We need a six-rotor survey drone that carries a compact camera looking straight down. The customer maps farmland and quarries, flies its own fleet and pays for its own repairs. So if a rotor or whatever carries it gets smashed, the crew should swap it in the field within an hour, with hand tools and no soldering. Plan on 3,000 a year, at about $600 each to build without camera and battery.

The camera is theirs: 110 x 60 x 38 mm, with a 41 mm lens barrel that sticks out 15 mm, a 28 mm wide-angle view, 350 g. So are the batteries: four-cell, 14.8 V, 4,000 mAh, 102 x 42 x 41 mm, 385 g. With just the camera on board I want 0.13 hours in the air on one pack, hovering on 370 W. Sometimes they'll add other instruments beside the camera, up to 1.5 kg with the camera counted in. It must stay under 4 kg at take-off even then.

It travels ready to fly in a van, so keep it within 900 mm across the turning blades and 500 mm tall. Anything fixed on top has to take a 10 N sideways knock from a hand. They land on rough fields: reckon with twice the full take-off weight coming down on one side. Standing on flat ground, the lens needs at least 10 mm of air under it. They only fly on dry days, up to 40 °C.

## Design

**What the loads come to**

I allow 1.95 kg for the craft with its battery. With the camera that makes 2.3 kg, and with the full payload 3.45 kg, or 34 N. To steer in wind it needs well over its weight in thrust, so I ask 9.3 N of each rotor. Six give 56 N, 1.6 times the full weight.

A hard landing puts 68 N on one side. The pack holds 4 Ah x 14.8 V = 59 Wh, and 0.13 h at 370 W takes 48 Wh, 81 % of it.

**Rotors that fit the van and the motor**

Ten-inch propellers (254 mm) stand on a 550 mm circle. Neighbours clear each other by about 18 mm, and the tips span about 795 mm.

- Nine-inch propellers need about 11 % more power for the same lift, and would take 90 % of the pack for the same flight.
- Eleven-inch ones, on a wider circle, would fit at about 870 mm, but need a tenth more torque for the same thrust.

The motor is a bought 850 rpm/V outrunner driving the propeller directly. It gives 0.0112 N m per ampere: 0.16 N m at the controller's 14.5 A limit and 0.11 N m continuously.

With the full payload the mean thrust is 5.7 N, which takes 0.16 x 5.7/9.3 = 0.10 N m. The extra 1.15 kg sits 55 mm behind the centre and moves the balance back 18 mm, so the two rear motors need about 0.11 N m. That is all they have continuously, and it rules out the eleven-inch propeller. Two 3 x 8 x 4 ball bearings carry the shaft, whose thrust is only 9.3 N.

**One arm for six places**

The arm could be a carbon tube with a clamp at each end and a separate motor mount. That is several pieces and a fitting job, 18,000 times a year. The cost aim favours one moulding in PA6-GF30 that includes root, beam and motor pod, and fits all six places.

An open lattice is weak in twist, so a 7 x 5 mm carbon tube is glued into its spine. If the tube took all the bending at its inner end, it would see 9.3 N x 180 mm / 25 mm³ = 67 MPa. The lead runs through its bore.

The arm climbs from the hub and the pod leans inward by 8 degrees, which costs 1 % of the lift. It also slants the root's screw holes to the mould's pull, so they are drilled in a jig. Brass inserts as tall as the 12 mm root let the plates clamp on metal.

**Speed controllers out in the pods**

In the hub, six controllers would crowd the wiring and send three motor leads down each arm. In the pods they lie in the rotor's wash, and only two power wires and a signal pair run inward. A die-cast aluminium cover shuts each pod and draws heat from the transistors through a soft pad.

**A hub that is also the wiring**

Two 1.6 mm FR4 plates hold the arm roots. The lower one is the power distribution board, which saves a separate board. Each arm plugs in there with an XT30.

Six motors at their limit draw 87 A for seconds, and a loaded hover about 25 A x 1.5^1.5 = 46 A, so the battery has an XT90 and 10 AWG leads. But the XT90 bears only 45 A continuously, so a plug pair with a higher rating must replace it; the model still has the XT90. There is no fuse in the flight supply, because one that opened would stop rotors in the air.

**Legs that carry the camera**

A motorised camera mount would keep the view level, but adds motors and electronics to the cost. I lash a 20 mm board of rigid PVC foam across two skids instead. The camera lies on it between soft foam chocks, with its lens in a 54 mm hole. A ray at 38 degrees from the rim of the 30 mm glass clears the hole's edge by about 6 mm.

At 15 N the board sees 15 x 262/4 / 4,930 mm³ = 0.2 MPa beside the hole and sags under 3 mm.

Each skid hangs on one 16 x 14 mm carbon strut, splayed 13 degrees. With 68 N on one skid the strut sees 68 x 54/166 = 22 MPa. If it all lands on one skid end, the 8 x 6 mm tube sees 68 x 140/34 = 280 MPa, and the strut a further 68 x 156/166 = 64 MPa. Moulded tees and brackets clamp the tubes, which are bought cut to length and are cheap to replace.

**Balance, compass and vibration**

The battery hangs 57 mm ahead of the centre and the camera 55 mm behind, so they nearly cancel. The battery tray clamps to two 8 mm rails under the hub.

A compass 30 mm from the supply leads, which lie 6 mm apart, would see about 61 µT at 46 A, about as much as the earth's field. On a 140 mm aluminium mast it sees about 2 µT.

The autopilot rides on four hollow silicone balls. At 0.56 N/mm each under about 43 g it rings at 36 Hz, well below the rotors' 100 Hz or so in hover.

**How the pieces are made**

Arms, brackets, tees, hangers, clips and propellers are injection moulded in the same filled nylon, with draft. Tray and damper plates are routed from phenolic laminate, since a mould for 3,000 or 6,000 flat pieces would buy nothing. Mast fittings are turned. Motors, tubes, autopilot, radios and connectors are bought.

**Assembly and field repair**

1. Each arm is finished on the bench with motor, controller and lead. Its turning sense is stored there, and a label on top of the beam shows it, white for clockwise and yellow for anticlockwise.
2. It stands on two pegs in the lower plate, and is screwed from below and plugged in.
3. The top plate goes on, then legs, tray and rails, avionics, and camera board.
4. The propellers follow, each to suit its arm's label.

A spare arm comes complete, so nothing is soldered in the field. But its pegs keep it from sliding out, so the crew must first undo 24 top screws and lift the top plate. Before that they unplug the leads that cross it and free the accessory outlet, whose lead is soldered to the lower plate.

The new controller's sense is already stored, since setting it in the field would take more than hand tools. The crew pick a spare whose label matches the old arm's, because a rotor that turns the wrong way can bring the craft down. A spare's signal lead is 185 mm long from where it leaves the power wires, which is what the farthest place, front left, needs. The nearest needs only 80, so there the crew fold the rest and tape it down between the plates. They write the output's number on its plug.

**Check against the brief**

- Across the blades, 900 mm: met, about 795.
- Height, 500 mm: met, 410.
- Take-off mass under 4 kg: met on the estimate, 3.45.
- Payload 1.5 kg: thrust is enough, but the XT90 must first give way to a plug pair with a higher rating, and the rear motors have no continuous torque to spare. To be tested; heavy instruments belong nearer the centre. A motor that overheats can bring the craft down. The rear pair works at its continuous limit, though for under five minutes a pack, so I release the craft only once the motors have passed a heat test at 40 °C with this load, on several packs in a row. If they fail, all six must be changed for a type with more continuous torque, which would weigh more and cost flight time. The model has the present motors.
- 0.13 h at 370 W with the camera: to be tested. Ideal hover power is 126 W, so rotors and drives must reach 34 % together. With the full payload, expect under five minutes.
- The customer's camera and battery: both fit, the 41 mm barrel in its 54 mm hole and the 42 mm wide pack between its strap slots. Which plug their packs have is still to be asked.
- Lens clearance 10 mm: met, 19 unloaded and at least 15 with the full payload. Stones higher than 12 mm can hit the straps under the board, and lower ones when it sags.
- Landing at twice the weight: the strut sees at most 22 + 64 = 86 MPa, well inside the 500 MPa or more of a carbon tube; skid ends and nylon joints are to be tested.
- Knock of 10 N: the mast sees about 220 MPa, and under 300 at its set-screw flats, so it holds: 7075-T6 yields at about 500. The autopilot would shift about 10 mm on balls only 7 mm tall, so it needs stops, which aren't drawn yet. The radio's aerial and the taped or glued units, the compass among them, are to be tested.
- Dry days at 40 °C: open motors suit that; controller temperature is to be tested.
- Arm swap within an hour: to be tested. With hand tools alone: met, since each spare arm comes with its sense already stored and marked on it, and with a signal lead that reaches from any place. Lifting the top plate is the weak spot. The front arms have red lights and the others green, so crews will carry four kinds.
- $600: not costed. The single arm moulding, the hub plate as power board, the bought tubes and the lashed foam board serve it.

Two more weak spots. The camera tilts with the craft, so it looks straight down only in a level hover and pictures need overlap; the customer has yet to say whether that will do. The arm's twisting mode is estimated near 200 Hz, where the two blades also beat in hover; that needs an early test and, if the arm resonates, a stiffer rod or beam to move the mode clear of the beat, which rises to about 245 Hz with the full payload.

design.py (build123d, millimetres) builds the pieces and their assembly, and ends with product, the parts list, where each made piece names the folder of its shop programs. Its other words: bodies: what moves as one, the first standing still; joins: how the copies of a body hold; joints: a tree, each at 0 in the pose drawn; cables: drawn only; order: each copy with the way it comes from, and how far; show: about six seconds of the product at work; carries: the load of its use; yearly: how many are made in a year; spec: the ratings, loads, sizes and flows of such a product; drives: what moves each axis; tools: tool points with their payload; balances: it walks, flies, swims or balances; harnesses: wires and cables with their ends, holds and runs, cut to length. Part 1 of 3:

FILE: design.py
"""Six-rotor survey drone with a camera that looks down through a foam board. The nose points to -x."""

import math

from build123d import *


# Rotors, by the number of their autopilot output
WHEELBASE = 550
AZIMUTH = {1: 90, 2: 270, 3: 210, 4: 30, 5: 150, 6: 330}
BLADE_ANGLE = {1: 1, 2: 73, 3: 123, 4: 88, 5: 74, 6: 102}
CLOCKWISE, ANTICLOCKWISE = (1, 3, 6), (2, 4, 5)
RED_ARMS, GREEN_ARMS = (3, 5), (1, 2, 4, 6)
LEG_ARMS, RAIL_ARMS = (1, 2), (4, 3, 6, 5)
LEAN = 8  # of pods and motors, toward the hub
SEAT_Z = 285  # motor seats above the ground
DRAFT = 0.75
DRILL_POINT = math.tan(math.radians(31))  # slope of a 118 degree drill's cone
VOLTS, MOTOR_AMPS, MAIN_AMPS = 14.8, 14.5, 42  # a speed controller's limit, and the whole craft's hover with its full payload

# Hub
HUB_Z, PLATE_T, ROOT_H = 240, 1.6, 12
ROOT_Z = HUB_Z + PLATE_T
DECK_Z = ROOT_Z + ROOT_H
TOP_Z = DECK_Z + PLATE_T
LOBE_TIP, LOBE_FOOT = (97, 16), (71, 19)  # radius and half width
LOBE_CORNER, NOTCH_CORNER = 4, 14
ROOT_INNER, ROOT_OUTER, ROOT_SIDE = 70, 92, 12
ROOT_SCREWS = [(r, side * ROOT_SIDE) for r in (ROOT_INNER, ROOT_OUTER) for side in (-1, 1)]
ROOT_HOLE, INSERT_D, INSERT_HOLE = 2.7, 3.5, 3.4  # the insert is drawn without its 3.9 knurl
PEG_D, PEG_TIP, PEG_H, PEG_BOSS = 2.6, 1.8, 1.4, 4  # pegs that locate arms, brackets and hangers in the lower plate
ROOT_PEGS, FLANGE_PEGS = [(81, -13.5), (81, 13.5)], [(ROOT_OUTER, -5), (ROOT_OUTER, 5)]
LIMITER_D, LIMITER_HOLE, LIMITER_HEAD, LIMITER_T = 4.04, 4, 6.5, 0.5  # brass bushes that take the screws' clamp in nylon flanges
WINDOW_R, WINDOW_L, WINDOW_IN, WINDOW_OUT = 54, 20, 16, 24  # cable windows of the top plate
LOBE_WINDOW = (14, 10)
VENT_R, VENT = 62, (20, 5)  # slots of the lower plate
OUTLET_PADS, BATTERY_PADS = (26, 5, 1.3), (2, 12, 4)  # pairs of solder holes: radius, pitch and bore
BRANCH_PADS, BRANCH_LEGS = (26, 5, 1.9), (31, 11, 1)  # pins and legs of an arm's XT30PW socket

# Arm: x outward and z along the motor's axis, from the middle of the motor seat
ARM_END = -213
ARM_FLANK = [(-182, 16), (-160, 12.5), (-130, 10.3), (-95, 9), (-60, 8.6), (-38, 9), (-26, 10.5), (-13, 15.5)]
BELLY_START, BACK_START = 98, 110  # hub radii from which the beam's underside and its top rise
BEAM_END, BELLY_END, BELLY = -24, -28, (-100, -12.8)
SHOULDER = [(-170, 11), (-155, 7), (-135, 4.6), (-105, 4), (-75, 4), (-45, 4), (-28, 4.8), (-12, 6)]  # height of the flanks, to which the top slopes
RAIL_WALL, SPINE_W = 1.2, 8.8
CHANNEL_W, CHANNEL_ROOF, NECK_ROOF = 5.2, 3.8, 2.2  # the lead's ways through the root's end wall and into the pod
ROD_D, ROD_BORE, ROD_L, ROD_DEPTH, ROD_START, ROD_GLUE = 7, 5, 155, 4.75, -13, 0.05  # hollow carbon rod in the spine
LATTICE_X, LATTICE_STEP, LATTICE_N, LATTICE_WIDE, LATTICE_NARROW = -178.5, 7.2, 22, 9, 1.4
LATTICE_BLIND, LATTICE_FLOOR = 4, 1.4  # the cells next to the root keep a floor
ROOT_WELL_X, ROOT_WELL, ROOT_BAY = -197, (28, 16), (12, 28)
KEEPER_X, KEEPER_D, KEEPER_H, KEEPER_RIB = -171, 12, 3.3, (1.2, 7.1, 0.8)
MARK_X, MARK = 78, (20, 6, 0.2)  # label on the beam's top, from where that begins to rise

# Pod
POD_D, POD_H, POD_WALL, POD_EDGE, SEAT_T = 41, 8.5, 2, 1.5, 3
LUG_R, LUG_D, LUG_PILOT = 18.7, 5.4, 1.75
NECK_CORES, NECK_CORE_D = [(-21, -7.8), (-21, 7.8)], 3.8
PILOT_D = 9.4  # spigot under the motor
MOTOR_HOLES = [(pitch / 2, angle) for pitch, first in ((16, 45), (19, 135)) for angle in (first, first + 180)]  # 16 x 19 M3 motor cross
PHASE_START, PHASE_X, PHASE_Z, PHASE_PITCH, PHASE_SLEEVE = 10, 15, -1.5, 2.9, 2.6  # the motor's leads slant from its coils through the seat
PHASE_SLOT_X, PHASE_SLOT, ESC_BAY_X, ESC_BAY_W = 14.5, (7, 10), 10.5, 11  # their slot in the seat and their bay in the board's edge
ESC_D, ESC_T, ESC_LIFT, KEY_HOLE = 36.6, 1.2, 0.7, 2.7  # the board lies on the cover's spigot; a key reaches the motor screws through it
ESC_Z = ESC_LIFT - POD_H
ESC_RIBS = [side * angle for angle in (27, 90, 153) for side in (-1, 1)]
BRIDGE_X, FET_H, FEED_X, FEED_PITCH, FEED_HOLE = 2, 0.9, -12, 7, 1.7  # transistor row and solder holes of the board
COVER_H, COVER_FLOOR, COVER_LEDGE, COVER_LUG_T, COVER_TAIL = 3.5, 1.3, 1.2, 1.7, (-17, 0, 10)
LENS_X, LENS_D, LENS_H, LENS_STEM = -15, 6, 1.6, 4
GAP_PAD = (4.5, 27, 0.7)  # as squeezed between the transistors and the cover's pedestal

# Motor: 850 KV outrunner, 12 teeth and 14 magnets
BELL_D, BELL_TOP, PROP_Z = 31, 21.3, 22
BASE_T, BASE_D, BASE_ARM, TUBE_D = 3.5, 27, 7, 10
STATOR_D, STACK, STACK_Z, TEETH, TOOTH_W, POLES = 25, 12, 5.5, 12, 1.8, 14
COIL_R, COIL = 9.1, (4.2, 3.5, 14.6)
AIR_GAP, RING_T, RING_Z, RING_H = 0.2, 1.1, 4, 15
SHAFT_D, BEARING_D, BEARING_W = 3, 8, 4  # 693 ZZ
BEARING_Z = (STACK_Z - BEARING_W, STACK_Z + STACK - BEARING_W)
SHIM_T, CLIP_T, CLIP_GROOVE = 0.3, 0.6, 2.3
CLIP_Z = BEARING_Z[0] - SHIM_T - CLIP_T
DRIVE_D, DRIVE_FLATS, DRIVE_H, STUD_D, STUD_PITCH, STUD_TOP = 8, 6.5, 4.3, 5, 0.8, 35

# Propeller 10 x 4.5: radius, width, height of the leading edge, drop to the trailing edge, thickness
BLADE = [(4, 9, 1.4, 0, 3.6), (16, 10, 2.7, 2.6, 3.3), (30, 14.5, 3.4, 5.8, 3), (44, 21, 3.7, 8.2, 2.4), (58, 23.5, 3.4, 7.3, 2), (72, 22, 2.8, 5.5, 1.8),
         (86, 19.5, 2.3, 4.1, 1.6), (100, 16.5, 1.9, 3, 1.5), (114, 12.5, 1.6, 2, 1.3), (127, 6.5, 1.3, 0.9, 1.1)]
BLADE_LAND = 0.8  # the edges' thickness
PROP_HUB_D, PROP_HUB_H = 14, 5
WASHER_T = 1

# Legs: z up the strut, from the skid's axis
SPLAY, SKID_Y, SKID_D, SKID_L, TUBE_WALL = 13, 131, 8, 312, 1
STRUT_D, STRUT_L, STRUT_FOOT = 16, 227, 7
CAP_D, CAP_L, CAP_END, CAP_WAIST = 16, 22, 3, 8.5
SKID_Z = CAP_D / 2
LEG_L = (HUB_Z - SKID_Z) / math.cos(math.radians(SPLAY))
LEG_Y = SKID_Y - LEG_L * math.sin(math.radians(SPLAY))
SOCKET_D, SOCKET_L, FLANGE_T, FLANGE_RIM = 20, 26, 3, 4.5
PINCH_Y, PINCH_Z, PINCH_W, PINCH_SLIT, PINCH_HOLE = 13.5, -21, 7, 1.2, 3.4
TEE_L, TEE_H, TEE_GAP, TEE_EAR_T, TEE_EAR_R, TEE_POCKET, TEE_NUT = 32, 30, 0.5, 3, 4, 1.6, 5
TEE_SCREWS = [(side * 12.5, z) for z in (8.5, 25) for side in (-1, 1)]
SLEEVE_D, SLEEVE_L = 12, 42
RUBBER_BORE = 7.5  # of what is stretched onto skids and rails
COLLAR_X, COLLAR_L = 76, 16
SLEEVE_X = TEE_L / 2 + 0.5
WRAP_D, WRAP_X = 11.6, SLEEVE_X + SLEEVE_L  # tape between the rear sleeve and its collar

# Rails, tray and battery
RAIL_Y, RAIL_Z, RAIL_D, RAIL_L = 55, 228.5, 8, 320
HANGER_X, HANGER_T, HANGER_W, GROMMET_HOLE, GROMMET_D, GROMMET_LIP = 86, 3, 18, 12, 13.6, 2.5
LEAD_IN = 0.5  # on the rails' ends and in the grommets
CLIP_XS, CLIP_W, CLIP_BORE, CLIP_R, CLIP_REACH, CLIP_HOLE, CLIP_PEG_X = (-63, -19), 10, 8.1, 5.8, 10, 3.2, 2
CLIP_LUG, CLIP_SLIT, CLIP_POCKET, CLIP_NUT = 2.8, 1.6, 2, 5.5
CLIP_GRIP = 2 * CLIP_LUG + CLIP_SLIT
TRAY_SCREWS, TRAY_PEGS = [[(x, side * (RAIL_Y - inward)) for side in (1, -1) for x in CLIP_XS] for inward in (CLIP_REACH, CLIP_PEG_X)]
TRAY_T, TRAY_EDGE, TRAY_CORNER = 2, [(-4, 30), (-10, 58), (-72, 58), (-86, 30), (-113, 24), (-125, 12)], 4
TRAY_WINDOW_X, TRAY_WINDOW_Y, TRAY_WINDOW = -41, 41, (26, 18)
TRAY_Z = RAIL_Z - CLIP_R - TRAY_T
BATTERY_X, BATTERY, BATTERY_EDGE = -57, (102, 42, 41), 3
BATTERY_PAD = (90, 30, 2)
BATTERY_Z = TRAY_Z - BATTERY_PAD[2] - BATTERY[2] / 2
STRAP_XS, STRAP_W, STRAP_T, STRAP_SLOT = (-68, -35), 20, 1.2, 3
ALARM, ALARM_Z = (26, 9, 22), 207
PLUG_AT, PLUG_TURN, PLUG_W, PLUG_T, PLUG_L, PLUG_GRIP = (-87, -78), -35, 21, 10, 32, 10
PLUG_EAR_X, PLUG_EAR_L = -5, 48  # the tray's ear that the plug lies against
PLUG_TIE_XS, TIE_W, TIE_T = (0, 11), 2.5, 1

# Avionics
TAPE_T, TAPE, TAPE_CORNER = 2, (40, 30), 2
MOUNT_T, MOUNT, MOUNT_EAR, MOUNT_WINDOW = 1.5, (58, 44), 7, 16
BALLS = [(x, y) for x in (-22, 22) for y in (-31, 31)]
BALL_D, BALL_WALL, BALL_SHOULDER, BALL_NECK, BALL_LIP_D, BALL_LIP, BALL_BORE, BALL_H = 13, 0.7, 8.4, 7, 10, 1.5, 4, 7
MOUNT_ZS = (TOP_Z + TAPE_T, TOP_Z + TAPE_T + MOUNT_T + BALL_H)
AUTOPILOT, AUTOPILOT_Z, CASE_WALL, PORT_Z = (70, 45, 15), MOUNT_ZS[1] + MOUNT_T + TAPE_T, 1.2, 8
HEADER_PITCH, HEADER_N = 2.54, 8  # servo headers
PORTS = {"gps": (10, 1), "radio": (-4, 1), "power": (-9, -1), "switch": (8, -1)}  # DF13 sockets: x and side
RECEIVER_X, RECEIVER = -58, (22, 38, 11)
RADIO_Y, RADIO, WHIP_D, WHIP_L = 76, (17, 34, 6), 7, 80
SWITCH_AT, SWITCH = (0, -55), (12, 10, 6)
MODULE_AZIMUTH, MODULE_R, MODULE = 240, 45, (25, 19, 9)
OUTLET_AZIMUTH, OUTLET_R, OUTLET, OUTLET_DEPTH, OUTLET_PLUG_L = 300, 63.5, (13, 10.2, 5.2), 6, 10  # XT30
OUTLET_WINDOW_R = 46  # its window lies further in, so that the whole outlet is seated
REGULATOR_Y, REGULATOR = -82, (15, 22, 6)
SHUTTER_S, SHUTTER = 118, (8, 12, 20)
MAST_AT, MAST_TURN, MAST_D, MAST_HOLE, MAST_L = (45, 35), 30, 4, 4.1, 140
MAST_FLAT, MAST_FLAT_L = 0.5, 4  # seats of the set screws
FOOT_D, FOOT_T, FOOT_BOSS, FOOT_H, FOOT_BORE, FOOT_SCREW_R, FOOT_SET_Z = 22, 5, 10, 15, 12, 7.5, 10
DISC_D, DISC_T, DISC_BOSS, DISC_H, DISC_BORE, DISC_SET_Z = 21, 1.5, 10, 10, 7.5, 6
DISC_Z = TOP_Z + FOOT_H - FOOT_BORE + MAST_L + DISC_H - DISC_BORE
MAST_FLAT_ZS = (FOOT_SET_Z - FOOT_H + FOOT_BORE, MAST_L + DISC_H - DISC_BORE - DISC_SET_Z)
PUCK_D, PUCK_BASE, PUCK_H, PUCK_LEAD = 33, 3, 9, -40

# Camera board
BOARD, BOARD_Z = (128, 342, 20), SKID_Z + SLEEVE_D / 2
BOARD_TOP = BOARD_Z + BOARD[2]
NOTCH_Y, NOTCH = 127.5, (17.5, 27)  # round the tees
LENS_HOLE_X, LENS_HOLE_D = 55, 54
BELT_Y, BELT_W, BELT_INSET = 42, 16, 8
SLIT = (4, 20)  # as wide as the cutter
SLITS = [(x, y) for x in (BELT_INSET - SLIT[0] / 2, BOARD[0] - BELT_INSET + SLIT[0] / 2) for y in (-BELT_Y, BELT_Y)]
BAND_Y, BAND_W, BAND_T = 57, 3, 1
CAMERA, BARREL_D, BARREL_L, GLASS_D = (60, 110, 38), 41, 15, 30
CHOCK_R, CHOCK_W, CHOCK_T, CHOCK_SQUEEZE = 55, 84, 25, 1
CORD_D, CORD_SPREAD, CORD_FRONT, CORD_TURNS = 2, 19, -21, (-25, -23, 18)
CORD_TAIL = [((10, -3, 168), (0, -0.2, -1)), ((14, -7, 151), (1, 0, -1)), ((22, -13, 124), (-0.2, -0.2, -1))]  # points and headings of the loose end, on the right leg
STAY_XS, STAY_S = (77, -94, 94, -94), (171, 157)  # where the cords are tied on the rails and up the struts

# Signal leads in the hub, by their output: their lanes, and their free lengths before and after a tape
LANE_R, LANE_PITCH, LANE_TAPE = 18, 2.5, 60
SIGNAL_LENGTHS = {1: [125], 2: [130], 3: [105, 80], 4: [85], 5: [80, 85], 6: [80], 7: [160]}

BOTTOM = (Align.CENTER, Align.CENTER, Align.MIN)
TOP = (Align.CENTER, Align.CENTER, Align.MAX)


def polar(radius, angle):
    return radius * math.cos(math.radians(angle)), radius * math.sin(math.radians(angle))


def taut(circles, grow=0):
    """The face inside a band drawn taut round circles (x, y, radius), which are listed anticlockwise."""
    rounds = [(Vector(x, y), r + grow) for x, y, r in circles]
    pairs = list(zip(rounds, rounds[1:] + rounds[:1]))
    normals = [math.degrees(math.atan2((b - a).Y, (b - a).X) - math.acos((ra - rb) / (b - a).length)) for (a, ra), (b, rb) in pairs]
    edges = []
    for k, ((a, ra), (b, rb)) in enumerate(pairs):
        arc = (normals[k] - normals[k - 1]) % 360
        if ra:
            edges.append(Edge.make_three_point_arc(*(a + Vector(polar(ra, normals[k - 1] + arc * f)) for f in (0, 0.5, 1))))
        edges.append(Edge.make_line(a + Vector(polar(ra, normals[k])), b + Vector(polar(rb, normals[k]))))
    return Face(Wire(edges))


def band(circles, thickness):
    """The section of a strap or tie that lies round those circles."""
    return Face(taut(circles, thickness).outer_wire(), [taut(circles).outer_wire()])


def peg():
    """Coned, so that it finds its hole and leaves a mould that draws at a slant to it."""
    return Solid.make_cone(PEG_D / 2, PEG_TIP / 2, PEG_H)


# ---------------------------------------------------------------- Arms and pods

ARM_ON_HUB = Pos(WHEELBASE / 2, 0, SEAT_Z) * Rot(0, -LEAN, 0)
HUB_IN_ARM = ARM_ON_HUB.inverse()
LUGS = [polar(LUG_R, 45 + 90 * k) for k in range(4)]


def in_arm(radius, z):
    """A place on the hub, as x and z of the arm."""
    place = (HUB_IN_ARM * Pos(radius, 0, z)).position
    return place.X, place.Z


BACK_X, BACK_Z = in_arm(BACK_START, DECK_Z)
ARM_BACK = Pos(BACK_X, 0, BACK_Z) * Rot(0, math.degrees(math.atan2(BACK_Z, BEAM_END - BACK_X)), 0)  # x runs along the beam's top
ARM_BELLY = Edge.make_three_point_arc(in_arm(BELLY_START, ROOT_Z), BELLY, (BELLY_END, -POD_H))
ARM_SIDE = Edge.make_spline([Vector(p) for p in ARM_FLANK])
ROD_IN_ARM = ARM_BACK * Pos(ROD_START, 0, -ROD_DEPTH) * Rot(0, 90, 0)


def ordinate(curve, x):
    """The y at x of a curve that runs toward +x."""
    low, high = 0, 1
    for _ in range(24):
        middle = (low + high) / 2
        low, high = (middle, high) if (curve @ middle).X < x else (low, middle)
    return (curve @ low).Y


def arm_profile(beyond=10):
    """The arm from the side: a slab between the hub plates, a beam that tapers, and the pod."""
    inner = ROOT_INNER - beyond
    with BuildSketch(Plane.XZ) as side:
        with BuildLine():
            add(ARM_BELLY)
            Polyline(ARM_BELLY @ 1, (POD_D + beyond, -POD_H), (POD_D + beyond, 0), (BEAM_END, 0), (BACK_X, BACK_Z), in_arm(inner, DECK_Z), in_arm(inner, ROOT_Z), ARM_BELLY @ 0)
        make_face()
    return side.sketch


def arm_channel():
    """Open below: a notch for the lead in the root's end wall, the rod's groove, and the lead's way into the pod."""
    depth, seat = 2 * ROOT_H, ROD_D / 2 + ROD_GLUE
    flare = depth * math.tan(math.radians(DRAFT))

    def skirt(half, z):
        return [(half, z), (-half, z), (-half - flare, z - depth), (half + flare, z - depth)]

    with BuildPart() as channel:
        for along in (-4, ROD_L + 0.4):
            centre = (ROD_IN_ARM * Pos(0, 0, along)).position
            with BuildSketch(Plane.YZ.offset(centre.X)):
                with BuildLine():
                    right, left, *foot = skirt(seat, centre.Z)
                    ThreePointArc(right, (0, centre.Z + seat), left)
                    Polyline(left, *foot, right)
                make_face()
        loft(ruled=True)
        for start, end, roof in ((ARM_END - 2, ARM_END + 4, in_arm(ROOT_INNER, DECK_Z)[1] - CHANNEL_ROOF), (BELLY_END, FEED_X, -NECK_ROOF)):
            with BuildSketch(Plane.YZ.offset(start)):
                Polygon(*skirt(CHANNEL_W / 2, roof), align=None)
            extrude(amount=end - start)
    return channel.part


def arm_shoulders():
    """What is cut away on both sides of the spine."""
    with BuildPart() as shoulders:
        for x, flank in SHOULDER:
            crest = Vector(SPINE_W / 2 - 0.8, BACK_Z * (x - BEAM_END) / (BACK_X - BEAM_END))
            slope = Vector(ordinate(ARM_SIDE, x), ordinate(ARM_BELLY, x) + flank) - crest
            inner, outer = crest - slope.normalized() * 2, crest + slope + slope.normalized() * 2
            with BuildSketch(Plane.YZ.offset(x)):
                Polygon(inner, outer, (outer.X, 5), (inner.X, 5), align=None)
        loft()
        mirror(about=Plane.XZ)
    return shoulders.part


def lattice_cell(k):
    """The pair of three-cornered openings number k, which point inward and outward in turn."""
    x = LATTICE_X + k * LATTICE_STEP
    outer, inner = (LATTICE_WIDE, LATTICE_NARROW) if k % 2 == 0 else (LATTICE_NARROW, LATTICE_WIDE)
    with BuildSketch() as cell:
        Polygon((x - inner / 2, SPINE_W / 2), (x + inner / 2, SPINE_W / 2), *[(u, ordinate(ARM_SIDE, u) - RAIL_WALL) for u in (x + outer / 2, x - outer / 2)], align=None)
        fillet(cell.vertices(), 0.6)
        mirror(about=Plane.XZ)
    return cell.sketch


def arm_moulding():
    deep = 1.6 * ROOT_H
    with BuildPart() as arm:
        for z in (-deep, 0):  # the beam's plan
            grow = -z * math.tan(math.radians(DRAFT))
            with BuildSketch(Plane.XY.offset(z)):
                with BuildLine():
                    left, right = [Spline(*[(x, side * (y + grow)) for x, y in ARM_FLANK]) for side in (1, -1)]
                    Polyline(left @ 0, (ARM_END - grow, (left @ 0).Y), (ARM_END - grow, (right @ 0).Y), right @ 0)
                    Line(left @ 1, right @ 1)
                make_face()
        loft(ruled=True)
        extrude(arm_profile(), amount=POD_D, both=True, mode=Mode.INTERSECT)
        add(arm_shoulders(), mode=Mode.SUBTRACT)
        with BuildSketch(Plane.XZ) as pod:
            Polygon((0, -POD_H), (POD_D / 2, -POD_H), (POD_D / 2 - 0.3, 0), (0, 0), align=None)
            fillet(pod.vertices().sort_by_distance((POD_D / 2, 0))[0], POD_EDGE)
        revolve(axis=Axis.Z)
        with BuildSketch(Plane.XY.offset(-POD_H)):  # room for the speed controller
            Circle(POD_D / 2 - POD_WALL)
        extrude(amount=POD_H - SEAT_T, taper=DRAFT, mode=Mode.SUBTRACT)
        with BuildSketch(Plane.XY.offset(-POD_H)):  # bosses for the cover's screws
            with Locations(*LUGS):
                Circle(LUG_D / 2)
        extrude(amount=POD_H - POD_EDGE, taper=DRAFT)
        with BuildSketch(Plane.XY.offset(-SEAT_T)):  # their inner sides draw the other way
            with Locations(*LUGS):
                Circle(LUG_D / 2 + 0.15)
            Circle((POD_D - POD_WALL) / 2, mode=Mode.INTERSECT)
        extrude(amount=SEAT_T - POD_H, taper=DRAFT)
        with BuildSketch(Plane.XY.offset(-SEAT_T)):  # ribs that the board lies against
            with Locations(*[Rot(0, 0, angle) * Pos(ESC_D / 2, 0) for angle in ESC_RIBS]):
                Rectangle(2, 1.6)
        extrude(amount=ESC_Z + ESC_T + SEAT_T, taper=DRAFT)
        with BuildSketch() as seat:  # motor screws, spigot and leads
            with Locations(*[polar(*hole) for hole in MOTOR_HOLES]):
                Circle(1.7)
            Circle(PILOT_D / 2 + 0.15)
            with Locations((PHASE_SLOT_X, 0)):
                RectangleRounded(*PHASE_SLOT, 2)
        extrude(amount=-SEAT_T, taper=DRAFT, mode=Mode.SUBTRACT)
        with Locations(*[(x, y, -POD_H) for x, y in LUGS]):
            Cylinder(LUG_PILOT / 2, POD_H - SEAT_T, align=BOTTOM, mode=Mode.SUBTRACT)
        with BuildSketch(Plane.XY.offset(-POD_H)):  # the neck is cored from below
            with Locations(*NECK_CORES):
                Circle(NECK_CORE_D / 2)
        extrude(amount=POD_H - SEAT_T - 1, taper=DRAFT, mode=Mode.SUBTRACT)
        with BuildSketch() as well:  # the root is cored out between its four bosses
            with Locations((ROOT_WELL_X, 0)):
                Rectangle(*ROOT_WELL)
                Rectangle(*ROOT_BAY)
            fillet(well.vertices(), 2.5)
            with Locations(*[(in_arm(r, ROOT_Z)[0], y) for r, y in ROOT_PEGS]):
                Circle(PEG_BOSS / 2, mode=Mode.SUBTRACT)
        extrude(amount=-deep, taper=DRAFT, mode=Mode.SUBTRACT)
        cells = []
        for k in range(LATTICE_N):
            floor = ordinate(ARM_BELLY, LATTICE_X + k * LATTICE_STEP + LATTICE_WIDE / 2) + LATTICE_FLOOR
            cells.append(extrude(lattice_cell(k), amount=-floor if k < LATTICE_BLIND else deep, dir=(0, 0, -1), taper=DRAFT, mode=Mode.PRIVATE))
        add(cells, mode=Mode.SUBTRACT)
        add(arm_channel(), mode=Mode.SUBTRACT)
        with Locations(*[HUB_IN_ARM * Pos(r, y, ROOT_Z) * Rot(180, 0, 0) for r, y in ROOT_PEGS]):
            add(peg())
    return arm.part


def make_arm():
    with BuildPart() as arm:
        add(arm_moulding())
        with Locations(*[HUB_IN_ARM * Pos(r, y, ROOT_Z + ROOT_H / 2) for r, y in ROOT_SCREWS]):
            Cylinder(INSERT_HOLE / 2, ROOT_H + 2, mode=Mode.SUBTRACT)
    return arm.part


def make_arm_rod():
    """Glued in after moulding. It closes the arm's section against twisting, and the lead runs through it."""
    return ring(ROD_D, ROD_BORE, ROD_L)


def dome(diameter, height, land=0.6):
    """Half the section of a low dome that hangs under z = 0."""
    with BuildSketch(Plane.XZ) as section:
        with BuildLine():
            Polyline((0, -height), (0, 0), (diameter / 2, 0), (diameter / 2 - 0.05, -land))
            TangentArc((0, -height), (diameter / 2 - 0.05, -land), tangent=(1, 0))
        make_face()
    return section.sketch


def make_lead_keeper():
    """The button under the arm's root shuts the groove under the rod and its lead; its two ribs locate it."""
    with BuildPart() as keeper:
        revolve(dome(KEEPER_D, KEEPER_H), Axis.Z)
        with BuildSketch():
            with GridLocations(KEEPER_D / 2, 0, 2, 1):
                Rectangle(*KEEPER_RIB[:2])
        extrude(amount=KEEPER_RIB[2], taper=DRAFT)
    return keeper.part


def make_sense_mark():
    """A printed label, read from above, that tells which way the arm's rotor turns."""
    with BuildPart() as label:
        with BuildSketch():
            RectangleRounded(*MARK[:2], 1)
        extrude(amount=MARK[2])
    return label.part


def pod_room(inset):
    """The plan of the pod's inside, between its four bosses."""
    with BuildSketch() as room:
        Circle(ESC_D / 2 - inset)
        with Locations(*LUGS):
            Circle(LUG_D / 2 + 0.3 + inset, mode=Mode.SUBTRACT)
    return room.sketch


def make_pod_cover():
    """Shuts the pod from below and is the speed controller's heat sink. Its floor lies 2.9 under the board, whose wire ends are cut to 1.5."""
    floor = COVER_FLOOR - COVER_H
    with BuildPart() as cover:
        with BuildSketch():
            add(taut([(0, 0, POD_D / 2), COVER_TAIL]))
        extrude(amount=-COVER_H, taper=3)
        fillet(cover.edges().group_by(Axis.Z)[0], 1)
        with BuildSketch():
            with Locations(*LUGS):
                Circle(LUG_D / 2)
        extrude(amount=-COVER_LUG_T, taper=3)
        extrude(pod_room(0), amount=ESC_LIFT, taper=2)  # the spigot that centres it and carries the board
        extrude(Pos(0, 0, ESC_LIFT) * pod_room(COVER_LEDGE), amount=floor - ESC_LIFT, taper=2, mode=Mode.SUBTRACT)
        with BuildSketch(Plane.XY.offset(floor)):  # pedestal under the transistors
            with Locations((BRIDGE_X, 0)):
                RectangleRounded(GAP_PAD[0] + 0.2, GAP_PAD[1] + 0.2, 1)
        extrude(amount=ESC_LIFT - FET_H - GAP_PAD[2] - floor, taper=3)
        with Locations(*[(x, y, -COVER_LUG_T) for x, y in LUGS]):  # the screws' heads lie in notches of the rim
            Cone(2.5, 2.35, COVER_H - COVER_LUG_T, align=TOP, mode=Mode.SUBTRACT)
            Cylinder(1.2, COVER_LUG_T, align=BOTTOM, mode=Mode.SUBTRACT)
        with Locations((LENS_X, 0)):
            Hole(LENS_STEM / 2 + 0.1)
    return cover.part


def make_light_lens():
    with BuildPart() as lens:
        revolve(dome(LENS_D, LENS_H, 0.9), Axis.Z)
        Cone(LENS_STEM / 2, LENS_STEM / 2 - 0.05, COVER_FLOOR, align=BOTTOM)
    return lens.part


def make_speed_controller():
    with BuildPart() as board:
        with BuildSketch():
            add(pod_room(0))
            with Locations((ESC_BAY_X, 0)):
                RectangleRounded(ESC_D / 2, ESC_BAY_W, 1, align=(Align.MIN, Align.CENTER), mode=Mode.SUBTRACT)
            with Locations((FEED_X, -FEED_PITCH / 2), (FEED_X, FEED_PITCH / 2)):
                Circle(FEED_HOLE / 2, mode=Mode.SUBTRACT)
            with Locations(*[polar(*hole) for hole in MOTOR_HOLES]):
                Circle(KEY_HOLE / 2, mode=Mode.SUBTRACT)
        extrude(amount=ESC_T)
    return board.part


def make_gap_pad():
    with BuildPart() as pad:
        with BuildSketch():
            RectangleRounded(*GAP_PAD[:2], 1)
        extrude(amount=GAP_PAD[2])
    return pad.part


# ---------------------------------------------------------------- Motor and propeller

def make_motor_base():
    with BuildPart() as base:
        with BuildSketch():
            for angle in (45, 135):
                RectangleRounded(BASE_D, BASE_ARM, 1.5, rotation=angle)
            Circle(BASE_ARM)
        extrude(amount=BASE_T)
        Cylinder(TUBE_D / 2, STACK_Z + STACK, align=BOTTOM)
        Cylinder(TUBE_D / 2 + 0.8, STACK_Z, align=BOTTOM)  # the stator's shoulder
        Cylinder(PILOT_D / 2, 1, align=TOP)
        Hole(BEARING_D / 2 - 0.6)
        with Locations((0, 0, BEARING_Z[0]), (0, 0, BEARING_Z[1] + BEARING_W)):
            Cylinder(BEARING_D / 2, 2 * BEARING_W, mode=Mode.SUBTRACT)
        with Locations(*[polar(*hole) for hole in MOTOR_HOLES]):
            Hole(1.5)
    return base.part


def make_stator_core():
    with BuildPart() as core:
        with BuildSketch(Plane.XY.offset(STACK_Z)):
            Circle(STATOR_D / 2)
            Circle(STATOR_D / 2 - 1, mode=Mode.SUBTRACT)
            with PolarLocations(STATOR_D / 2, TEETH, 180 / TEETH):
                Rectangle(4, 1.6, mode=Mode.SUBTRACT)
            with PolarLocations(COIL_R, TEETH):
                Rectangle(6, TOOTH_W)
            Circle(TUBE_D / 2 + 1.8)
            Circle(TUBE_D / 2, mode=Mode.SUBTRACT)
        extrude(amount=STACK)
    return core.part


def make_stator_winding():
    with BuildPart() as winding:
        with BuildSketch(*[Plane(Rot(0, 0, 360 * k / TEETH) * Pos(COIL_R, 0, STACK_Z + STACK / 2) * Plane.YZ.location) for k in range(TEETH)]):
            RectangleRounded(*COIL[1:], 1.2)
            Rectangle(TOOTH_W, STACK, mode=Mode.SUBTRACT)
        extrude(amount=COIL[0] / 2, both=True)
        with BuildSketch(Plane.XY.offset(STACK_Z - 1.1)):  # the links from coil to coil
            Circle(COIL_R - 1.5)
            Circle(COIL_R - 2.8, mode=Mode.SUBTRACT)
        extrude(amount=0.9)
        for x, z in ((PHASE_START, STACK_Z - 1), (PHASE_START, RING_Z - 1), (PHASE_X, PHASE_Z + 0.5), (PHASE_X, PHASE_Z)):  # a stiff sleeve keeps the three leads clear of the bell
            with BuildSketch(Plane((x, 0, z))):
                SlotCenterToCenter(2 * PHASE_PITCH, PHASE_SLEEVE, rotation=90)
        loft(ruled=True)
    return winding.part


def ring(outside, bore, height):
    with BuildPart() as piece:
        Cylinder(outside / 2, height, align=BOTTOM)
        Hole(bore / 2)
    return piece.part


def make_motor_bearing():
    with BuildPart() as bearing:
        add(ring(BEARING_D, SHAFT_D, BEARING_W))
        with BuildSketch(Plane.XY, Plane.XY.offset(BEARING_W)):  # the shields lie back between the rings
            Circle(BEARING_D / 2 - 0.6)
            Circle(SHAFT_D / 2 + 0.7, mode=Mode.SUBTRACT)
        extrude(amount=0.3, both=True, mode=Mode.SUBTRACT)
    return bearing.part


def make_flux_ring():
    return ring(BELL_D, BELL_D - 2 * RING_T, RING_H)


def make_magnet_set():
    back = BELL_D / 2 - RING_T
    with BuildPart() as magnets:
        with BuildSketch(Plane.XY.offset(STACK_Z)):
            Circle(back)
            Circle(STATOR_D / 2 + AIR_GAP, mode=Mode.SUBTRACT)
            with PolarLocations(back - 1.3, POLES):  # fourteen magnets on their bed of glue
                Rectangle(2, 1.6, mode=Mode.SUBTRACT)
        extrude(amount=STACK)
    return magnets.part


def drive_section(play=0):
    """The 8 mm propeller seat with its two flats."""
    with BuildSketch() as section:
        Circle((DRIVE_D + play) / 2)
        Rectangle(2 * DRIVE_D, DRIVE_FLATS + play, mode=Mode.INTERSECT)
    return section.sketch


def make_bell_cap():
    rim, back, seam, low = BELL_D / 2, BELL_D / 2 - RING_T, RING_Z + RING_H, STACK_Z + STACK
    with BuildPart() as cap:
        with BuildSketch(Plane.XZ):
            Polygon((SHAFT_D / 2, low + 0.05), (2.2, low + 0.05), (4, seam + 0.6), (back - 1, seam + 0.6), (back - 1, low), (back, low), (back, seam), (rim, seam),
                    (rim, BELL_TOP - 1.2), (rim - 2, BELL_TOP), (PROP_HUB_D / 2, BELL_TOP), (PROP_HUB_D / 2, PROP_Z), (STUD_D / 2, PROP_Z),
                    (STUD_D / 2, STUD_TOP - 0.5), (STUD_D / 2 - 0.5, STUD_TOP), (0, STUD_TOP), (0, PROP_Z + 3), (SHAFT_D / 2, PROP_Z + 3), align=None)
        revolve(axis=Axis.Z)
        with BuildSketch(Plane.XY.offset(PROP_Z)):
            add(drive_section())
            Circle(STUD_D / 2, mode=Mode.SUBTRACT)
        extrude(amount=DRIVE_H)
        with PolarLocations(10.2, 6):  # cooling windows
            Hole(2.7)
    return cap.part


def make_motor_shaft():
    with BuildPart() as shaft:
        Cylinder(SHAFT_D / 2, PROP_Z + 3, align=BOTTOM)
        with Locations((0, 0, CLIP_Z)):
            add(ring(2 * SHAFT_D, CLIP_GROOVE, CLIP_T), mode=Mode.SUBTRACT)
    return shaft.part


def make_shaft_washer():
    return ring(4.6, SHAFT_D + 0.1, SHIM_T - 0.05)


def make_shaft_clip():
    with BuildPart() as clip:
        add(ring(6, CLIP_GROOVE, CLIP_T))
        with Locations((2, 0)):
            Box(4, 1.9, 2, mode=Mode.SUBTRACT)
    return clip.part


def blade_edges(station):
    """Leading and trailing edge of a blade section, as y and z."""
    _, width, high, drop, _ = station
    return Vector(0.45 * width, high), Vector(-0.55 * width, high - drop)


def make_anticlockwise_propeller():
    aerofoil = [(0, 0), (0.08, 0.58), (0.3, 1), (0.55, 0.84), (0.8, 0.44), (1, 0)]  # share of the chord, share of the thickness
    with BuildPart() as propeller:
        for station in BLADE:
            nose, tail = blade_edges(station)
            with BuildSketch(Plane.YZ.offset(station[0])):
                with BuildLine():
                    back, face = [Spline(*[nose + (tail - nose) * u + Vector(0, side * (BLADE_LAND / 2 + share * v * (station[4] - BLADE_LAND))) for u, v in aerofoil])
                                  for side, share in ((1, 0.85), (-1, 0.15))]
                    Line(back @ 0, face @ 0)
                    Line(back @ 1, face @ 1)
                make_face()
        blade = loft()
        add(blade, rotation=(0, 0, 180))
        with BuildSketch(Plane.XZ):
            Polygon((0, 0), (PROP_HUB_D / 2 - 0.1, 0), (PROP_HUB_D / 2, 0.8), (PROP_HUB_D / 2, 2.8), (PROP_HUB_D / 2 - 0.1, PROP_HUB_H), (0, PROP_HUB_H), align=None)
        revolve(axis=Axis.Z)
        extrude(drive_section(0.2), amount=PROP_HUB_H, taper=0.6, mode=Mode.SUBTRACT)
    return propeller.part


def make_clockwise_propeller():
    with BuildPart() as propeller:
        mirror(make_anticlockwise_propeller(), about=Plane.XZ)
    return propeller.part


# ---------------------------------------------------------------- Hub

def hub_outline():
    """Six lobes, each with the four holes of an arm."""
    with BuildSketch() as star:
        lobe = [(LOBE_FOOT[0], -LOBE_FOOT[1]), (LOBE_TIP[0], -LOBE_TIP[1]), LOBE_TIP, LOBE_FOOT]
        Polygon(*[Vector(corner).rotate(Axis.Z, angle) for angle in sorted(AZIMUTH.values()) for corner in lobe], align=None)
        fillet(star.vertices().filter_by(lambda v: math.hypot(v.X, v.Y) < ROOT_OUTER), NOTCH_CORNER)
        fillet(star.vertices().filter_by(lambda v: math.hypot(v.X, v.Y) > ROOT_OUTER), LOBE_CORNER)
        with PolarLocations(0, 6, 30):
            with Locations(*ROOT_SCREWS):
                Circle(ROOT_HOLE / 2, mode=Mode.SUBTRACT)
    return star.sketch


def make_lower_plate():
    """The hub's floor, and the power distribution board."""
    with BuildPart() as plate:
        with BuildSketch():
            add(hub_outline())
            with PolarLocations(VENT_R, 6):
                SlotOverall(*VENT, rotation=90, mode=Mode.SUBTRACT)
            with PolarLocations(0, 6, 30):
                with Locations(*ROOT_PEGS, *FLANGE_PEGS):
                    Circle(ROOT_HOLE / 2, mode=Mode.SUBTRACT)
            for (radius, pitch, bore), count, first in ((BRANCH_PADS, 6, 30), (BRANCH_LEGS, 6, 30), (BATTERY_PADS, 1, MODULE_AZIMUTH), (OUTLET_PADS, 1, OUTLET_AZIMUTH)):
                with PolarLocations(0, count, first):
                    with Locations((radius, -pitch / 2), (radius, pitch / 2)):
                        Circle(bore / 2, mode=Mode.SUBTRACT)
        extrude(amount=PLATE_T)
    return plate.part


def make_top_plate():
    with BuildSketch() as window:
        Polygon((-WINDOW_L / 2, -WINDOW_IN / 2), (WINDOW_L / 2, -WINDOW_OUT / 2), (WINDOW_L / 2, WINDOW_OUT / 2), (-WINDOW_L / 2, WINDOW_IN / 2), align=None)
        fillet(window.vertices(), 3.5)
    with BuildPart() as plate:
        with BuildSketch():
            add(hub_outline())
            with PolarLocations(OUTLET_R, 1, OUTLET_AZIMUTH):  # holes for the outlet's tie
                with GridLocations(0, OUTLET[1] + TIE_T, 1, 2):
                    Circle(ROOT_HOLE / 2, mode=Mode.SUBTRACT)
            with Locations(*[Rot(0, 0, angle) * Pos(OUTLET_WINDOW_R if angle == OUTLET_AZIMUTH else WINDOW_R, 0) for angle in range(0, 360, 60)]):
                add(window.sketch, mode=Mode.SUBTRACT)
            with PolarLocations((ROOT_INNER + ROOT_OUTER) / 2, 6, 30):
                RectangleRounded(*LOBE_WINDOW, 3, mode=Mode.SUBTRACT)
            with Locations(MAST_AT):
                with PolarLocations(FOOT_SCREW_R, 2, MAST_TURN + 90):
                    Circle(ROOT_HOLE / 2, mode=Mode.SUBTRACT)
        extrude(amount=PLATE_T)
    return plate.part


# ---------------------------------------------------------------- Legs

FLANGE_PLANE = Plane(Rot(-SPLAY, 0, 0))  # the lower plate's underside, seen from the bracket
BRACKET_HOLES = [FLANGE_PLANE.location * Pos(x, r - LEG_Y) for r, x in ROOT_SCREWS]


def bracket_moulding(stock):
    """A slit socket for the strut, under a flange that shares the side arm's screws. z runs up the strut; stock is left in its bore."""
    flatten = math.cos(math.radians(SPLAY))
    holes = [(x, (r - LEG_Y) * flatten - FLANGE_T / 2 * math.sin(math.radians(SPLAY))) for r, x in ROOT_SCREWS]
    shoulder = STRUT_FOOT + STRUT_L - LEG_L
    with BuildPart() as bracket:
        with BuildSketch(Plane.XY.offset(5)):
            add(taut([(*holes[k], FLANGE_RIM) for k in (0, 1, 3, 2)]))
        extrude(amount=-15, taper=DRAFT)
        split(bisect_by=FLANGE_PLANE.offset(-FLANGE_T))
        with BuildSketch(Plane.XY.offset(-SOCKET_L)):
            Circle(SOCKET_D / 2)
        extrude(amount=SOCKET_L + 5, taper=-DRAFT)
        with BuildSketch(Plane.XY.offset(-SOCKET_L)):  # the pinch ears run up to the flange as gussets
            with Locations((0, PINCH_Y - 1)):
                RectangleRounded(PINCH_W, 10, 1)
        extrude(amount=SOCKET_L, taper=-DRAFT)
        split(bisect_by=FLANGE_PLANE, keep=Keep.BOTTOM)
        with BuildSketch(Plane.XZ):  # the strut's seat, with a lead-in and a shoulder
            Polygon((0, -SOCKET_L), (STRUT_D / 2 + 0.6, -SOCKET_L), (STRUT_D / 2 - stock / 4, 0.6 + stock / 4 - SOCKET_L), (STRUT_D / 2 - stock, shoulder),
                    (STRUT_D / 2 - 1, shoulder + DRILL_POINT), (STRUT_D / 2 - 1.2, 5), (0, 5), align=None)
        revolve(axis=Axis.Z, mode=Mode.SUBTRACT)
        with BuildSketch(Plane.XY.offset(-SOCKET_L)):
            with Locations((0, PINCH_Y)):
                Rectangle(PINCH_SLIT + 0.5, 14)
        extrude(amount=SOCKET_L - 7.5, taper=DRAFT, mode=Mode.SUBTRACT)
        with Locations((0, PINCH_Y, PINCH_Z)):
            Cylinder(PINCH_HOLE / 2, 2 * PINCH_W, rotation=(0, 90, 0), mode=Mode.SUBTRACT)
        with Locations(*[FLANGE_PLANE.location * Pos(x, r - LEG_Y) for r, x in FLANGE_PEGS]):
            add(peg())
    return bracket.part


def make_leg_bracket():
    with BuildPart() as bracket:
        add(bracket_moulding(0))
        with Locations(*BRACKET_HOLES):
            Cylinder(LIMITER_HOLE / 2, FLANGE_T + 1, align=TOP, mode=Mode.SUBTRACT)
    return bracket.part


def tee_bores():
    """The seats of strut and skid."""
    with BuildPart() as bores:
        with BuildSketch(Plane.XZ):
            Polygon((0, SKID_D / 2 + 1.4), (STRUT_D / 2, STRUT_FOOT), (STRUT_D / 2, TEE_H + 2), (0, TEE_H + 3), align=None)
        revolve(axis=Axis.Z)
        Cylinder(SKID_D / 2, TEE_L + 4, rotation=(0, 90, 0))
    return bores.part


def make_tee_half():
    """Two of these, face to face, clamp the strut and the skid."""
    with BuildPart() as half:
        with BuildSketch(Plane.XZ) as socket:
            Polygon((0, 0), (SLEEVE_D / 2 - 0.5, 0), (SOCKET_D / 2, STRUT_FOOT - 1.5), (SOCKET_D / 2, TEE_H - 0.3), (0, TEE_H + 1.2), align=None)
            fillet(socket.vertices().group_by(Axis.X)[-1], 0.8)
        revolve(axis=Axis.Z)
        with BuildSketch() as sleeve:
            Polygon((-TEE_L / 2 - 0.6, 0), (TEE_L / 2 + 0.6, 0), (TEE_L / 2 - 0.3, SLEEVE_D / 2), (0.3 - TEE_L / 2, SLEEVE_D / 2), align=None)
            fillet(sleeve.vertices().group_by(Axis.Y)[-1], 0.8)
        revolve(axis=Axis.X)
        with BuildSketch(Plane.XZ):  # ears
            for left, right in (TEE_SCREWS[:2], TEE_SCREWS[2:]):
                add(taut([(*left, TEE_EAR_R), (*right, TEE_EAR_R)]))
        extrude(amount=TEE_GAP / 2 + TEE_EAR_T + TEE_POCKET, dir=(0, 1, 0), taper=2)
        with BuildSketch(Plane.XZ.offset(-TEE_GAP / 2 - TEE_EAR_T)):  # pockets for the M2.5 nuts, or the screws' heads
            with Locations(*TEE_SCREWS):
                RegularPolygon(TEE_NUT / 2 + 0.05, 6, major_radius=False, rotation=30)
        extrude(amount=TEE_POCKET + 1, dir=(0, 1, 0), taper=-1, mode=Mode.SUBTRACT)
        split(bisect_by=Plane.XZ.offset(-TEE_GAP / 2), keep=Keep.BOTTOM)
        add(tee_bores(), mode=Mode.SUBTRACT)
        with Locations(*[(x, 0, z) for x, z in TEE_SCREWS]):
            Cylinder(ROOT_HOLE / 2, SOCKET_D, rotation=(90, 0, 0), mode=Mode.SUBTRACT)
    return half.part


def make_strut():
    return ring(STRUT_D, STRUT_D - 2 * TUBE_WALL, STRUT_L)


def make_skid():
    return ring(SKID_D, SKID_D - 2 * TUBE_WALL, SKID_L)


def make_skid_sleeve():
    return ring(SLEEVE_D, RUBBER_BORE, SLEEVE_L)


def make_skid_wrap():
    return ring(WRAP_D, SKID_D, COLLAR_X - COLLAR_L / 2 - WRAP_X)


def make_skid_collar():
    bore, rim, end = RUBBER_BORE / 2, SLEEVE_D / 2, COLLAR_L / 2
    with BuildPart() as collar:
        with BuildSketch(Plane.XZ):
            Polygon((bore, 0), (rim - 0.4, 0), (rim - 0.4, 2), (rim, 3), (rim, end - 2.5), (rim - 0.8, end), (bore, end), align=None)
            mirror(about=Plane.XZ)
        revolve(axis=Axis.Z)
    return collar.part


def make_skid_cap():
    """A ribbed foot; the skid's end stops at z = 0."""
    bore, rim, mouth = RUBBER_BORE / 2, CAP_D / 2, CAP_END - CAP_L
    with BuildPart() as cap:
        with BuildSketch(Plane.XZ) as section:
            Polygon((0, 0), (bore, 0), (bore, mouth), (rim - 2, mouth), (rim, mouth + 3), (rim, mouth + 7), (rim - 0.6, mouth + CAP_WAIST), (rim, mouth + 10), (rim, mouth + 14),
                    (rim - 1.4, mouth + 15.5), (rim - 1.6, CAP_END), (0, CAP_END), align=None)
            fillet(section.vertices().sort_by_distance((rim, CAP_END))[0], 2)
        revolve(axis=Axis.Z)
    return cap.part


# ---------------------------------------------------------------- Rails and battery

HANGER_SCREWS, HANGER_PEGS = [[tuple(Vector(r, y).rotate(Axis.Z, AZIMUTH[4]) - (HANGER_X, RAIL_Y))[:2] for r, y in places] for places in (ROOT_SCREWS[2:], FLANGE_PEGS)]
PLUG_SEAT = Pos(*PLUG_AT) * Rot(0, 0, PLUG_TURN)


def make_right_hanger():
    """A foot that shares an arm's outer screws, and an eye for the rail's grommet."""
    drop = HUB_Z - RAIL_Z
    with BuildPart() as hanger:
        with BuildSketch(Plane.YZ):
            add(taut([(0, -drop, HANGER_W / 2), (HANGER_W / 2 + 0.2, 0, 0), (-HANGER_W / 2 - 0.2, 0, 0)]))
            with Locations((0, -drop)):
                Circle(GROMMET_HOLE / 2, mode=Mode.SUBTRACT)
        extrude(amount=HANGER_T, both=True)
        with BuildSketch():
            Rectangle(HANGER_T + 0.1, 2 * HANGER_W)
        extrude(amount=-drop - HANGER_W, taper=DRAFT, mode=Mode.INTERSECT)
        with BuildSketch():
            add(taut([(*HANGER_SCREWS[0], FLANGE_RIM), (0, HANGER_W / 2 - 1, 3), (*HANGER_SCREWS[1], FLANGE_RIM)]))
        extrude(amount=-FLANGE_T, taper=2)
        with Locations(*HANGER_SCREWS):
            Hole(LIMITER_HOLE / 2)
        with Locations(*HANGER_PEGS):
            add(peg())
    return hanger.part


def make_left_hanger():
    with BuildPart() as hanger:
        mirror(make_right_hanger(), about=Plane.XZ)
    return hanger.part


def make_grommet():
    """Its coned lips button through the hanger's eye."""
    with BuildPart() as grommet:
        with BuildSketch(Plane.XZ):
            lip = [(GROMMET_HOLE / 2, 0), (GROMMET_D / 2, 0), (GROMMET_D / 2, GROMMET_LIP / 2), (GROMMET_HOLE / 2 - 0.2, GROMMET_LIP),
                   (RUBBER_BORE / 2 + LEAD_IN, GROMMET_LIP), (RUBBER_BORE / 2, GROMMET_LIP - LEAD_IN)]
            Polygon(*lip, *[(r, -HANGER_T - z) for r, z in reversed(lip)], align=None)
        revolve(axis=Axis.Z)
    return grommet.part


def make_rail():
    with BuildPart() as rail:
        Cylinder(RAIL_D / 2, RAIL_L, align=BOTTOM)
        chamfer(rail.edges().filter_by(GeomType.CIRCLE), LEAD_IN)
        Hole(RAIL_D / 2 - TUBE_WALL)
    return rail.part


def clip_bore(length):
    """The rail's seat in a tray clip, and its slit."""
    with BuildPart() as bore:
        with BuildSketch(Plane.XZ):
            with Locations((0, CLIP_R)):
                Circle(CLIP_BORE / 2)
            with Locations((0, CLIP_LUG)):
                Rectangle(CLIP_REACH + CLIP_W, CLIP_SLIT, align=Align.MIN)
        extrude(amount=length / 2, both=True)
    return bore.part

def make_tray_clip():
    """A slit collar with a captive nut. One screw holds it to the tray and draws it shut, by up to 0.5 on the diameter; a peg keeps it in line."""
    with BuildPart() as clip:
        with BuildSketch(Plane.XZ):
            with Locations((0, CLIP_R)):
                Circle(CLIP_R)
            Polygon((-CLIP_R - 0.3, 0), (2 * CLIP_REACH, 0), (2 * CLIP_REACH, CLIP_GRIP + CLIP_POCKET), (0, CLIP_GRIP + CLIP_POCKET), (-CLIP_R, CLIP_R), align=None)
        extrude(amount=CLIP_W, both=True)
        with BuildSketch():
            SlotCenterToCenter(2 * CLIP_REACH, CLIP_W)
        extrude(amount=2 * CLIP_R + 1, taper=DRAFT, mode=Mode.INTERSECT)
        add(clip_bore(2 * CLIP_W), mode=Mode.SUBTRACT)
        with BuildSketch(Plane.XY.offset(CLIP_GRIP)):  # pocket for the M3 nut
            with Locations((CLIP_REACH, 0)):
                RegularPolygon(CLIP_NUT / 2 + 0.05, 6, major_radius=False)
        extrude(amount=CLIP_POCKET, taper=-1, mode=Mode.SUBTRACT)
        with Locations((CLIP_REACH, 0)):
            Hole(CLIP_HOLE / 2 + 0.1)
        with Locations((CLIP_PEG_X, 0)):
            Cone(CLIP_HOLE / 2 - 0.2, CLIP_HOLE / 2 - 0.05, PEG_H, align=TOP)
    return clip.part


def make_battery_tray():
    with BuildPart() as tray:
        with BuildSketch() as plan:
            Polygon(*TRAY_EDGE, *[(x, -y) for x, y in reversed(TRAY_EDGE)], align=None)
            with Locations(PLUG_SEAT * Pos(PLUG_EAR_X, -PLUG_W / 2)):
                Rectangle(PLUG_L / 2 - PLUG_EAR_X, PLUG_EAR_L, align=Align.MIN)
            fillet(plan.vertices(), TRAY_CORNER)
            with Locations(*[(x, side * (BATTERY[1] + STRAP_SLOT) / 2) for x in STRAP_XS for side in (-1, 1)]):
                SlotCenterToCenter(STRAP_W, STRAP_SLOT, mode=Mode.SUBTRACT)
            with Locations((TRAY_WINDOW_X, -TRAY_WINDOW_Y), (TRAY_WINDOW_X, TRAY_WINDOW_Y)):
                RectangleRounded(*TRAY_WINDOW, TRAY_CORNER, mode=Mode.SUBTRACT)
            with Locations(*TRAY_SCREWS, *TRAY_PEGS, *[PLUG_SEAT * Pos(x, (PLUG_W + TIE_T) / 2) for x in PLUG_TIE_XS]):
                Circle(CLIP_HOLE / 2, mode=Mode.SUBTRACT)
        extrude(amount=TRAY_T)
    return tray.part


def make_battery():
    with BuildPart() as pack:
        Box(*BATTERY)
        fillet(pack.edges(), BATTERY_EDGE)
    return pack.part


def make_battery_pad():
    """Hook tape on the tray and loop tape on the pack: they keep the pack from sliding under its straps."""
    with BuildPart() as pad:
        Box(*BATTERY_PAD, align=TOP)
    return pad.part


def make_battery_strap():
    y, z = BATTERY[1] / 2, BATTERY[2] / 2
    top = TRAY_Z + TRAY_T - BATTERY_Z
    with BuildPart() as strap:
        with BuildSketch(Plane.YZ):
            add(band([(BATTERY_EDGE - y, BATTERY_EDGE - z, BATTERY_EDGE), (y - BATTERY_EDGE, BATTERY_EDGE - z, BATTERY_EDGE), (y, top, 0), (-y, top, 0)], STRAP_T))
        extrude(amount=STRAP_W / 2, both=True)
    return strap.part


def make_cell_alarm():
    with BuildPart() as alarm:
        Box(*ALARM)
        fillet(alarm.edges().filter_by(Axis.Y), 2)
        with Locations((-3, -ALARM[1] / 2, 0)):  # display
            Box(11, 1.2, 16, mode=Mode.SUBTRACT)
        with Locations(*[(8, -ALARM[1] / 2, z) for z in (-5, 5)]):  # buzzers
            Cylinder(3.5, 2, rotation=(90, 0, 0))
            Cylinder(1, 4, rotation=(90, 0, 0), mode=Mode.SUBTRACT)
    return alarm.part


def plug_section(width, thick, inset=0):
    """The keyed outline of an XT housing, which mates along x."""
    with BuildSketch(Plane.YZ) as section:
        Rectangle(width - 2 * inset, thick - 2 * inset)
        chamfer(section.vertices().group_by(Axis.X)[-1], thick / 4 - inset / 2)
    return section.sketch


def plug_shroud(width, thick, length, depth):
    """The load's half of a pair; its mouth lies at x = 0 and looks toward -x."""
    with BuildPart() as shroud:
        extrude(plug_section(width, thick), amount=length)
        extrude(plug_section(width, thick, 0.8), amount=depth, mode=Mode.SUBTRACT)
    return shroud.part


def plug_nose(width, thick, grip, depth):
    """The live half, which enters the shroud."""
    with BuildPart() as nose:
        extrude(plug_section(width, thick), amount=-grip)
        extrude(plug_section(width, thick, 0.8), amount=depth - 0.5)
    return nose.part


def make_supply_plug():
    return plug_shroud(PLUG_W, PLUG_T, PLUG_L - PLUG_GRIP, PLUG_GRIP)


def make_battery_plug():
    return plug_nose(PLUG_W, PLUG_T, PLUG_GRIP, PLUG_GRIP)


def cable_tie(circles, head):
    with BuildPart() as tie:
        extrude(band(circles, TIE_T), amount=TIE_W / 2, both=True)
        with Locations(head):
            Box(3.6, 5, 4.7)
    return tie.part


def seat_tie(width, thick, plate):
    """Round a plug housing and the plate that it lies on, whose face is y = 0."""
    half, corner = width / 2, thick / 4
    return cable_tie([(-half, -plate, 0), (half, -plate, 0), (half, thick - corner, 0), (half - corner, thick, 0), (-half, thick, 0)], (-half - 1.9, thick / 2))


def make_plug_tie():
    return seat_tie(PLUG_W, PLUG_T, TRAY_T)


# ---------------------------------------------------------------- Avionics

def make_damper_plate():
    with BuildPart() as plate:
        with BuildSketch() as plan:
            Rectangle(*MOUNT)
            for x, y in BALLS[1::2]:
                with Locations((x, 0)):
                    SlotCenterToCenter(2 * y, 2 * MOUNT_EAR, rotation=90)
            fillet(plan.vertices().filter_by(lambda v: abs(v.X) < MOUNT[0] / 2 - 1 and abs(abs(v.Y) - MOUNT[1] / 2) < 0.1), 4)
            Circle(MOUNT_WINDOW / 2, mode=Mode.SUBTRACT)
            with Locations(*BALLS):
                Circle(BALL_NECK / 2, mode=Mode.SUBTRACT)
        extrude(amount=MOUNT_T)
    return plate.part


def make_damper_ball():
    """A thin shell with a neck at each end, buttoned into the two plates. At 0.56 N/mm each, the autopilot rides on four at 36 Hz upright and 24 Hz sideways."""
    neck, lip = BALL_H / 2, BALL_H / 2 + MOUNT_T
    with BuildPart() as ball:
        with BuildSketch(Plane.XZ):
            with BuildLine():
                end = [(BALL_SHOULDER / 2, neck), (BALL_NECK / 2, neck), (BALL_NECK / 2, lip), (BALL_LIP_D / 2, lip), (BALL_LIP_D / 2 - 0.5, lip + BALL_LIP), (BALL_BORE / 2, lip + BALL_LIP),
                       (BALL_BORE / 2, neck - 0.5), (BALL_NECK / 2, neck - 0.5)]
                upper, lower = [Polyline(*[(r, side * z) for r, z in end]) for side in (1, -1)]
                ThreePointArc(end[0], (BALL_D / 2, 0), (end[0][0], -end[0][1]))
                ThreePointArc(end[-1], (BALL_D / 2 - BALL_WALL, 0), (end[-1][0], -end[-1][1]))
            make_face()
        revolve(axis=Axis.Z)
    return ball.part


def make_foam_tape():
    with BuildPart() as tape:
        with BuildSketch():
            RectangleRounded(*TAPE, TAPE_CORNER)
        extrude(amount=TAPE_T)
    return tape.part


def autopilot_sockets(play):
    """Servo headers in both ends, data sockets in both sides."""
    with BuildPart() as sockets:
        with Locations(*[(end * (AUTOPILOT[0] / 2 - 4), 0, PORT_Z) for end in (-1, 1)]):
            Box(8 + play, HEADER_N * HEADER_PITCH + 2 + play, 3 * HEADER_PITCH + 2 + play)
        with Locations(*[(x, side * (AUTOPILOT[1] / 2 - 3), PORT_Z - 1.5) for x, side in PORTS.values()]):
            Box(11 + play, 6 + play, 6 + play)
    return sockets.part


def make_autopilot_case():
    with BuildPart() as case:
        Box(*AUTOPILOT, align=BOTTOM)
        fillet(case.edges().filter_by(Axis.Z), 5)
        chamfer(case.edges().group_by(Axis.Z)[-1], 1)
        with BuildSketch(Plane.XY.offset(CASE_WALL)):
            RectangleRounded(AUTOPILOT[0] - 2 * CASE_WALL, AUTOPILOT[1] - 2 * CASE_WALL, 4)
        extrude(amount=AUTOPILOT[2] - 2 * CASE_WALL, mode=Mode.SUBTRACT)
        add(autopilot_sockets(0.4), mode=Mode.SUBTRACT)
        with Locations((0, 0, AUTOPILOT[2])):  # the barometer's vents
            with GridLocations(4, 0, 4, 1):
                Box(1.2, 14, 4, mode=Mode.SUBTRACT)
    return case.part


def make_autopilot_board():
    with BuildPart() as board:
        with BuildSketch(Plane.XY.offset(CASE_WALL)):
            RectangleRounded(AUTOPILOT[0] - 3, AUTOPILOT[1] - 3, 4)
        extrude(amount=2.4)
        for x, y, size, high in ((-12, 2, 14, 4), (3, 0, 4, 3.4), (10, 6, 5, 3.6), (14, -6, 7, 3.4)):  # processor, inertial sensor, barometer, output processor
            with Locations((x, y, CASE_WALL)):
                Box(size, size, high, align=BOTTOM)
        add(autopilot_sockets(0))
        with Locations(*[(end * AUTOPILOT[0] / 2, 0, PORT_Z) for end in (-1, 1)]):
            Box(12, HEADER_N * HEADER_PITCH + 0.4, 3 * HEADER_PITCH + 0.4, mode=Mode.SUBTRACT)
        with BuildSketch(*[Plane((end * (AUTOPILOT[0] / 2 - 6), 0, PORT_Z), (0, 1, 0), (end, 0, 0)) for end in (-1, 1)]):
            with GridLocations(HEADER_PITCH, HEADER_PITCH, HEADER_N, 3):
                Rectangle(0.64, 0.64)
        extrude(amount=5.8)
    return board.part


def cased_unit(size, corner=2):
    with BuildPart() as unit:
        Box(*size, align=BOTTOM)
        fillet(unit.edges().filter_by(Axis.Z), corner)
        chamfer(unit.edges().group_by(Axis.Z)[-1], corner / 3)
    return unit.part


def make_receiver():
    with BuildPart() as receiver:
        add(cased_unit(RECEIVER))
        with Locations((-RECEIVER[0] / 2, -8, RECEIVER[2] / 2)):  # aerial
            Cylinder(1.5, 28, rotation=(0, -90, 0), align=BOTTOM)
        with Locations((0, 0, RECEIVER[2])):
            Box(RECEIVER[0] - 6, RECEIVER[1] - 10, 0.6, mode=Mode.SUBTRACT)
    return receiver.part


def make_telemetry_radio():
    with BuildPart() as radio:
        add(cased_unit(RADIO, 1))
        with Locations((0, RADIO[1] / 2, RADIO[2] / 2)):  # SMA socket
            Cylinder(RADIO[2] / 2 - 0.4, 5, rotation=(-90, 0, 0), align=BOTTOM)
    return radio.part


def make_telemetry_aerial():
    with BuildPart() as aerial:
        with Locations((0, 10, -WHIP_D / 2 - 0.5)):
            Cone(WHIP_D / 2 + 0.5, WHIP_D / 2 - 1, WHIP_L, align=BOTTOM)
        fillet(aerial.edges().filter_by(GeomType.CIRCLE), 1)
        Cylinder(WHIP_D / 2 - 0.7, 10, rotation=(-90, 0, 0), align=BOTTOM)
    return aerial.part


def make_safety_switch():
    with BuildPart() as switch:
        add(cased_unit(SWITCH))
        Cylinder(3, SWITCH[2] + 2, align=BOTTOM)
        fillet(switch.edges().group_by(Axis.Z)[-1], 0.8)
    return switch.part
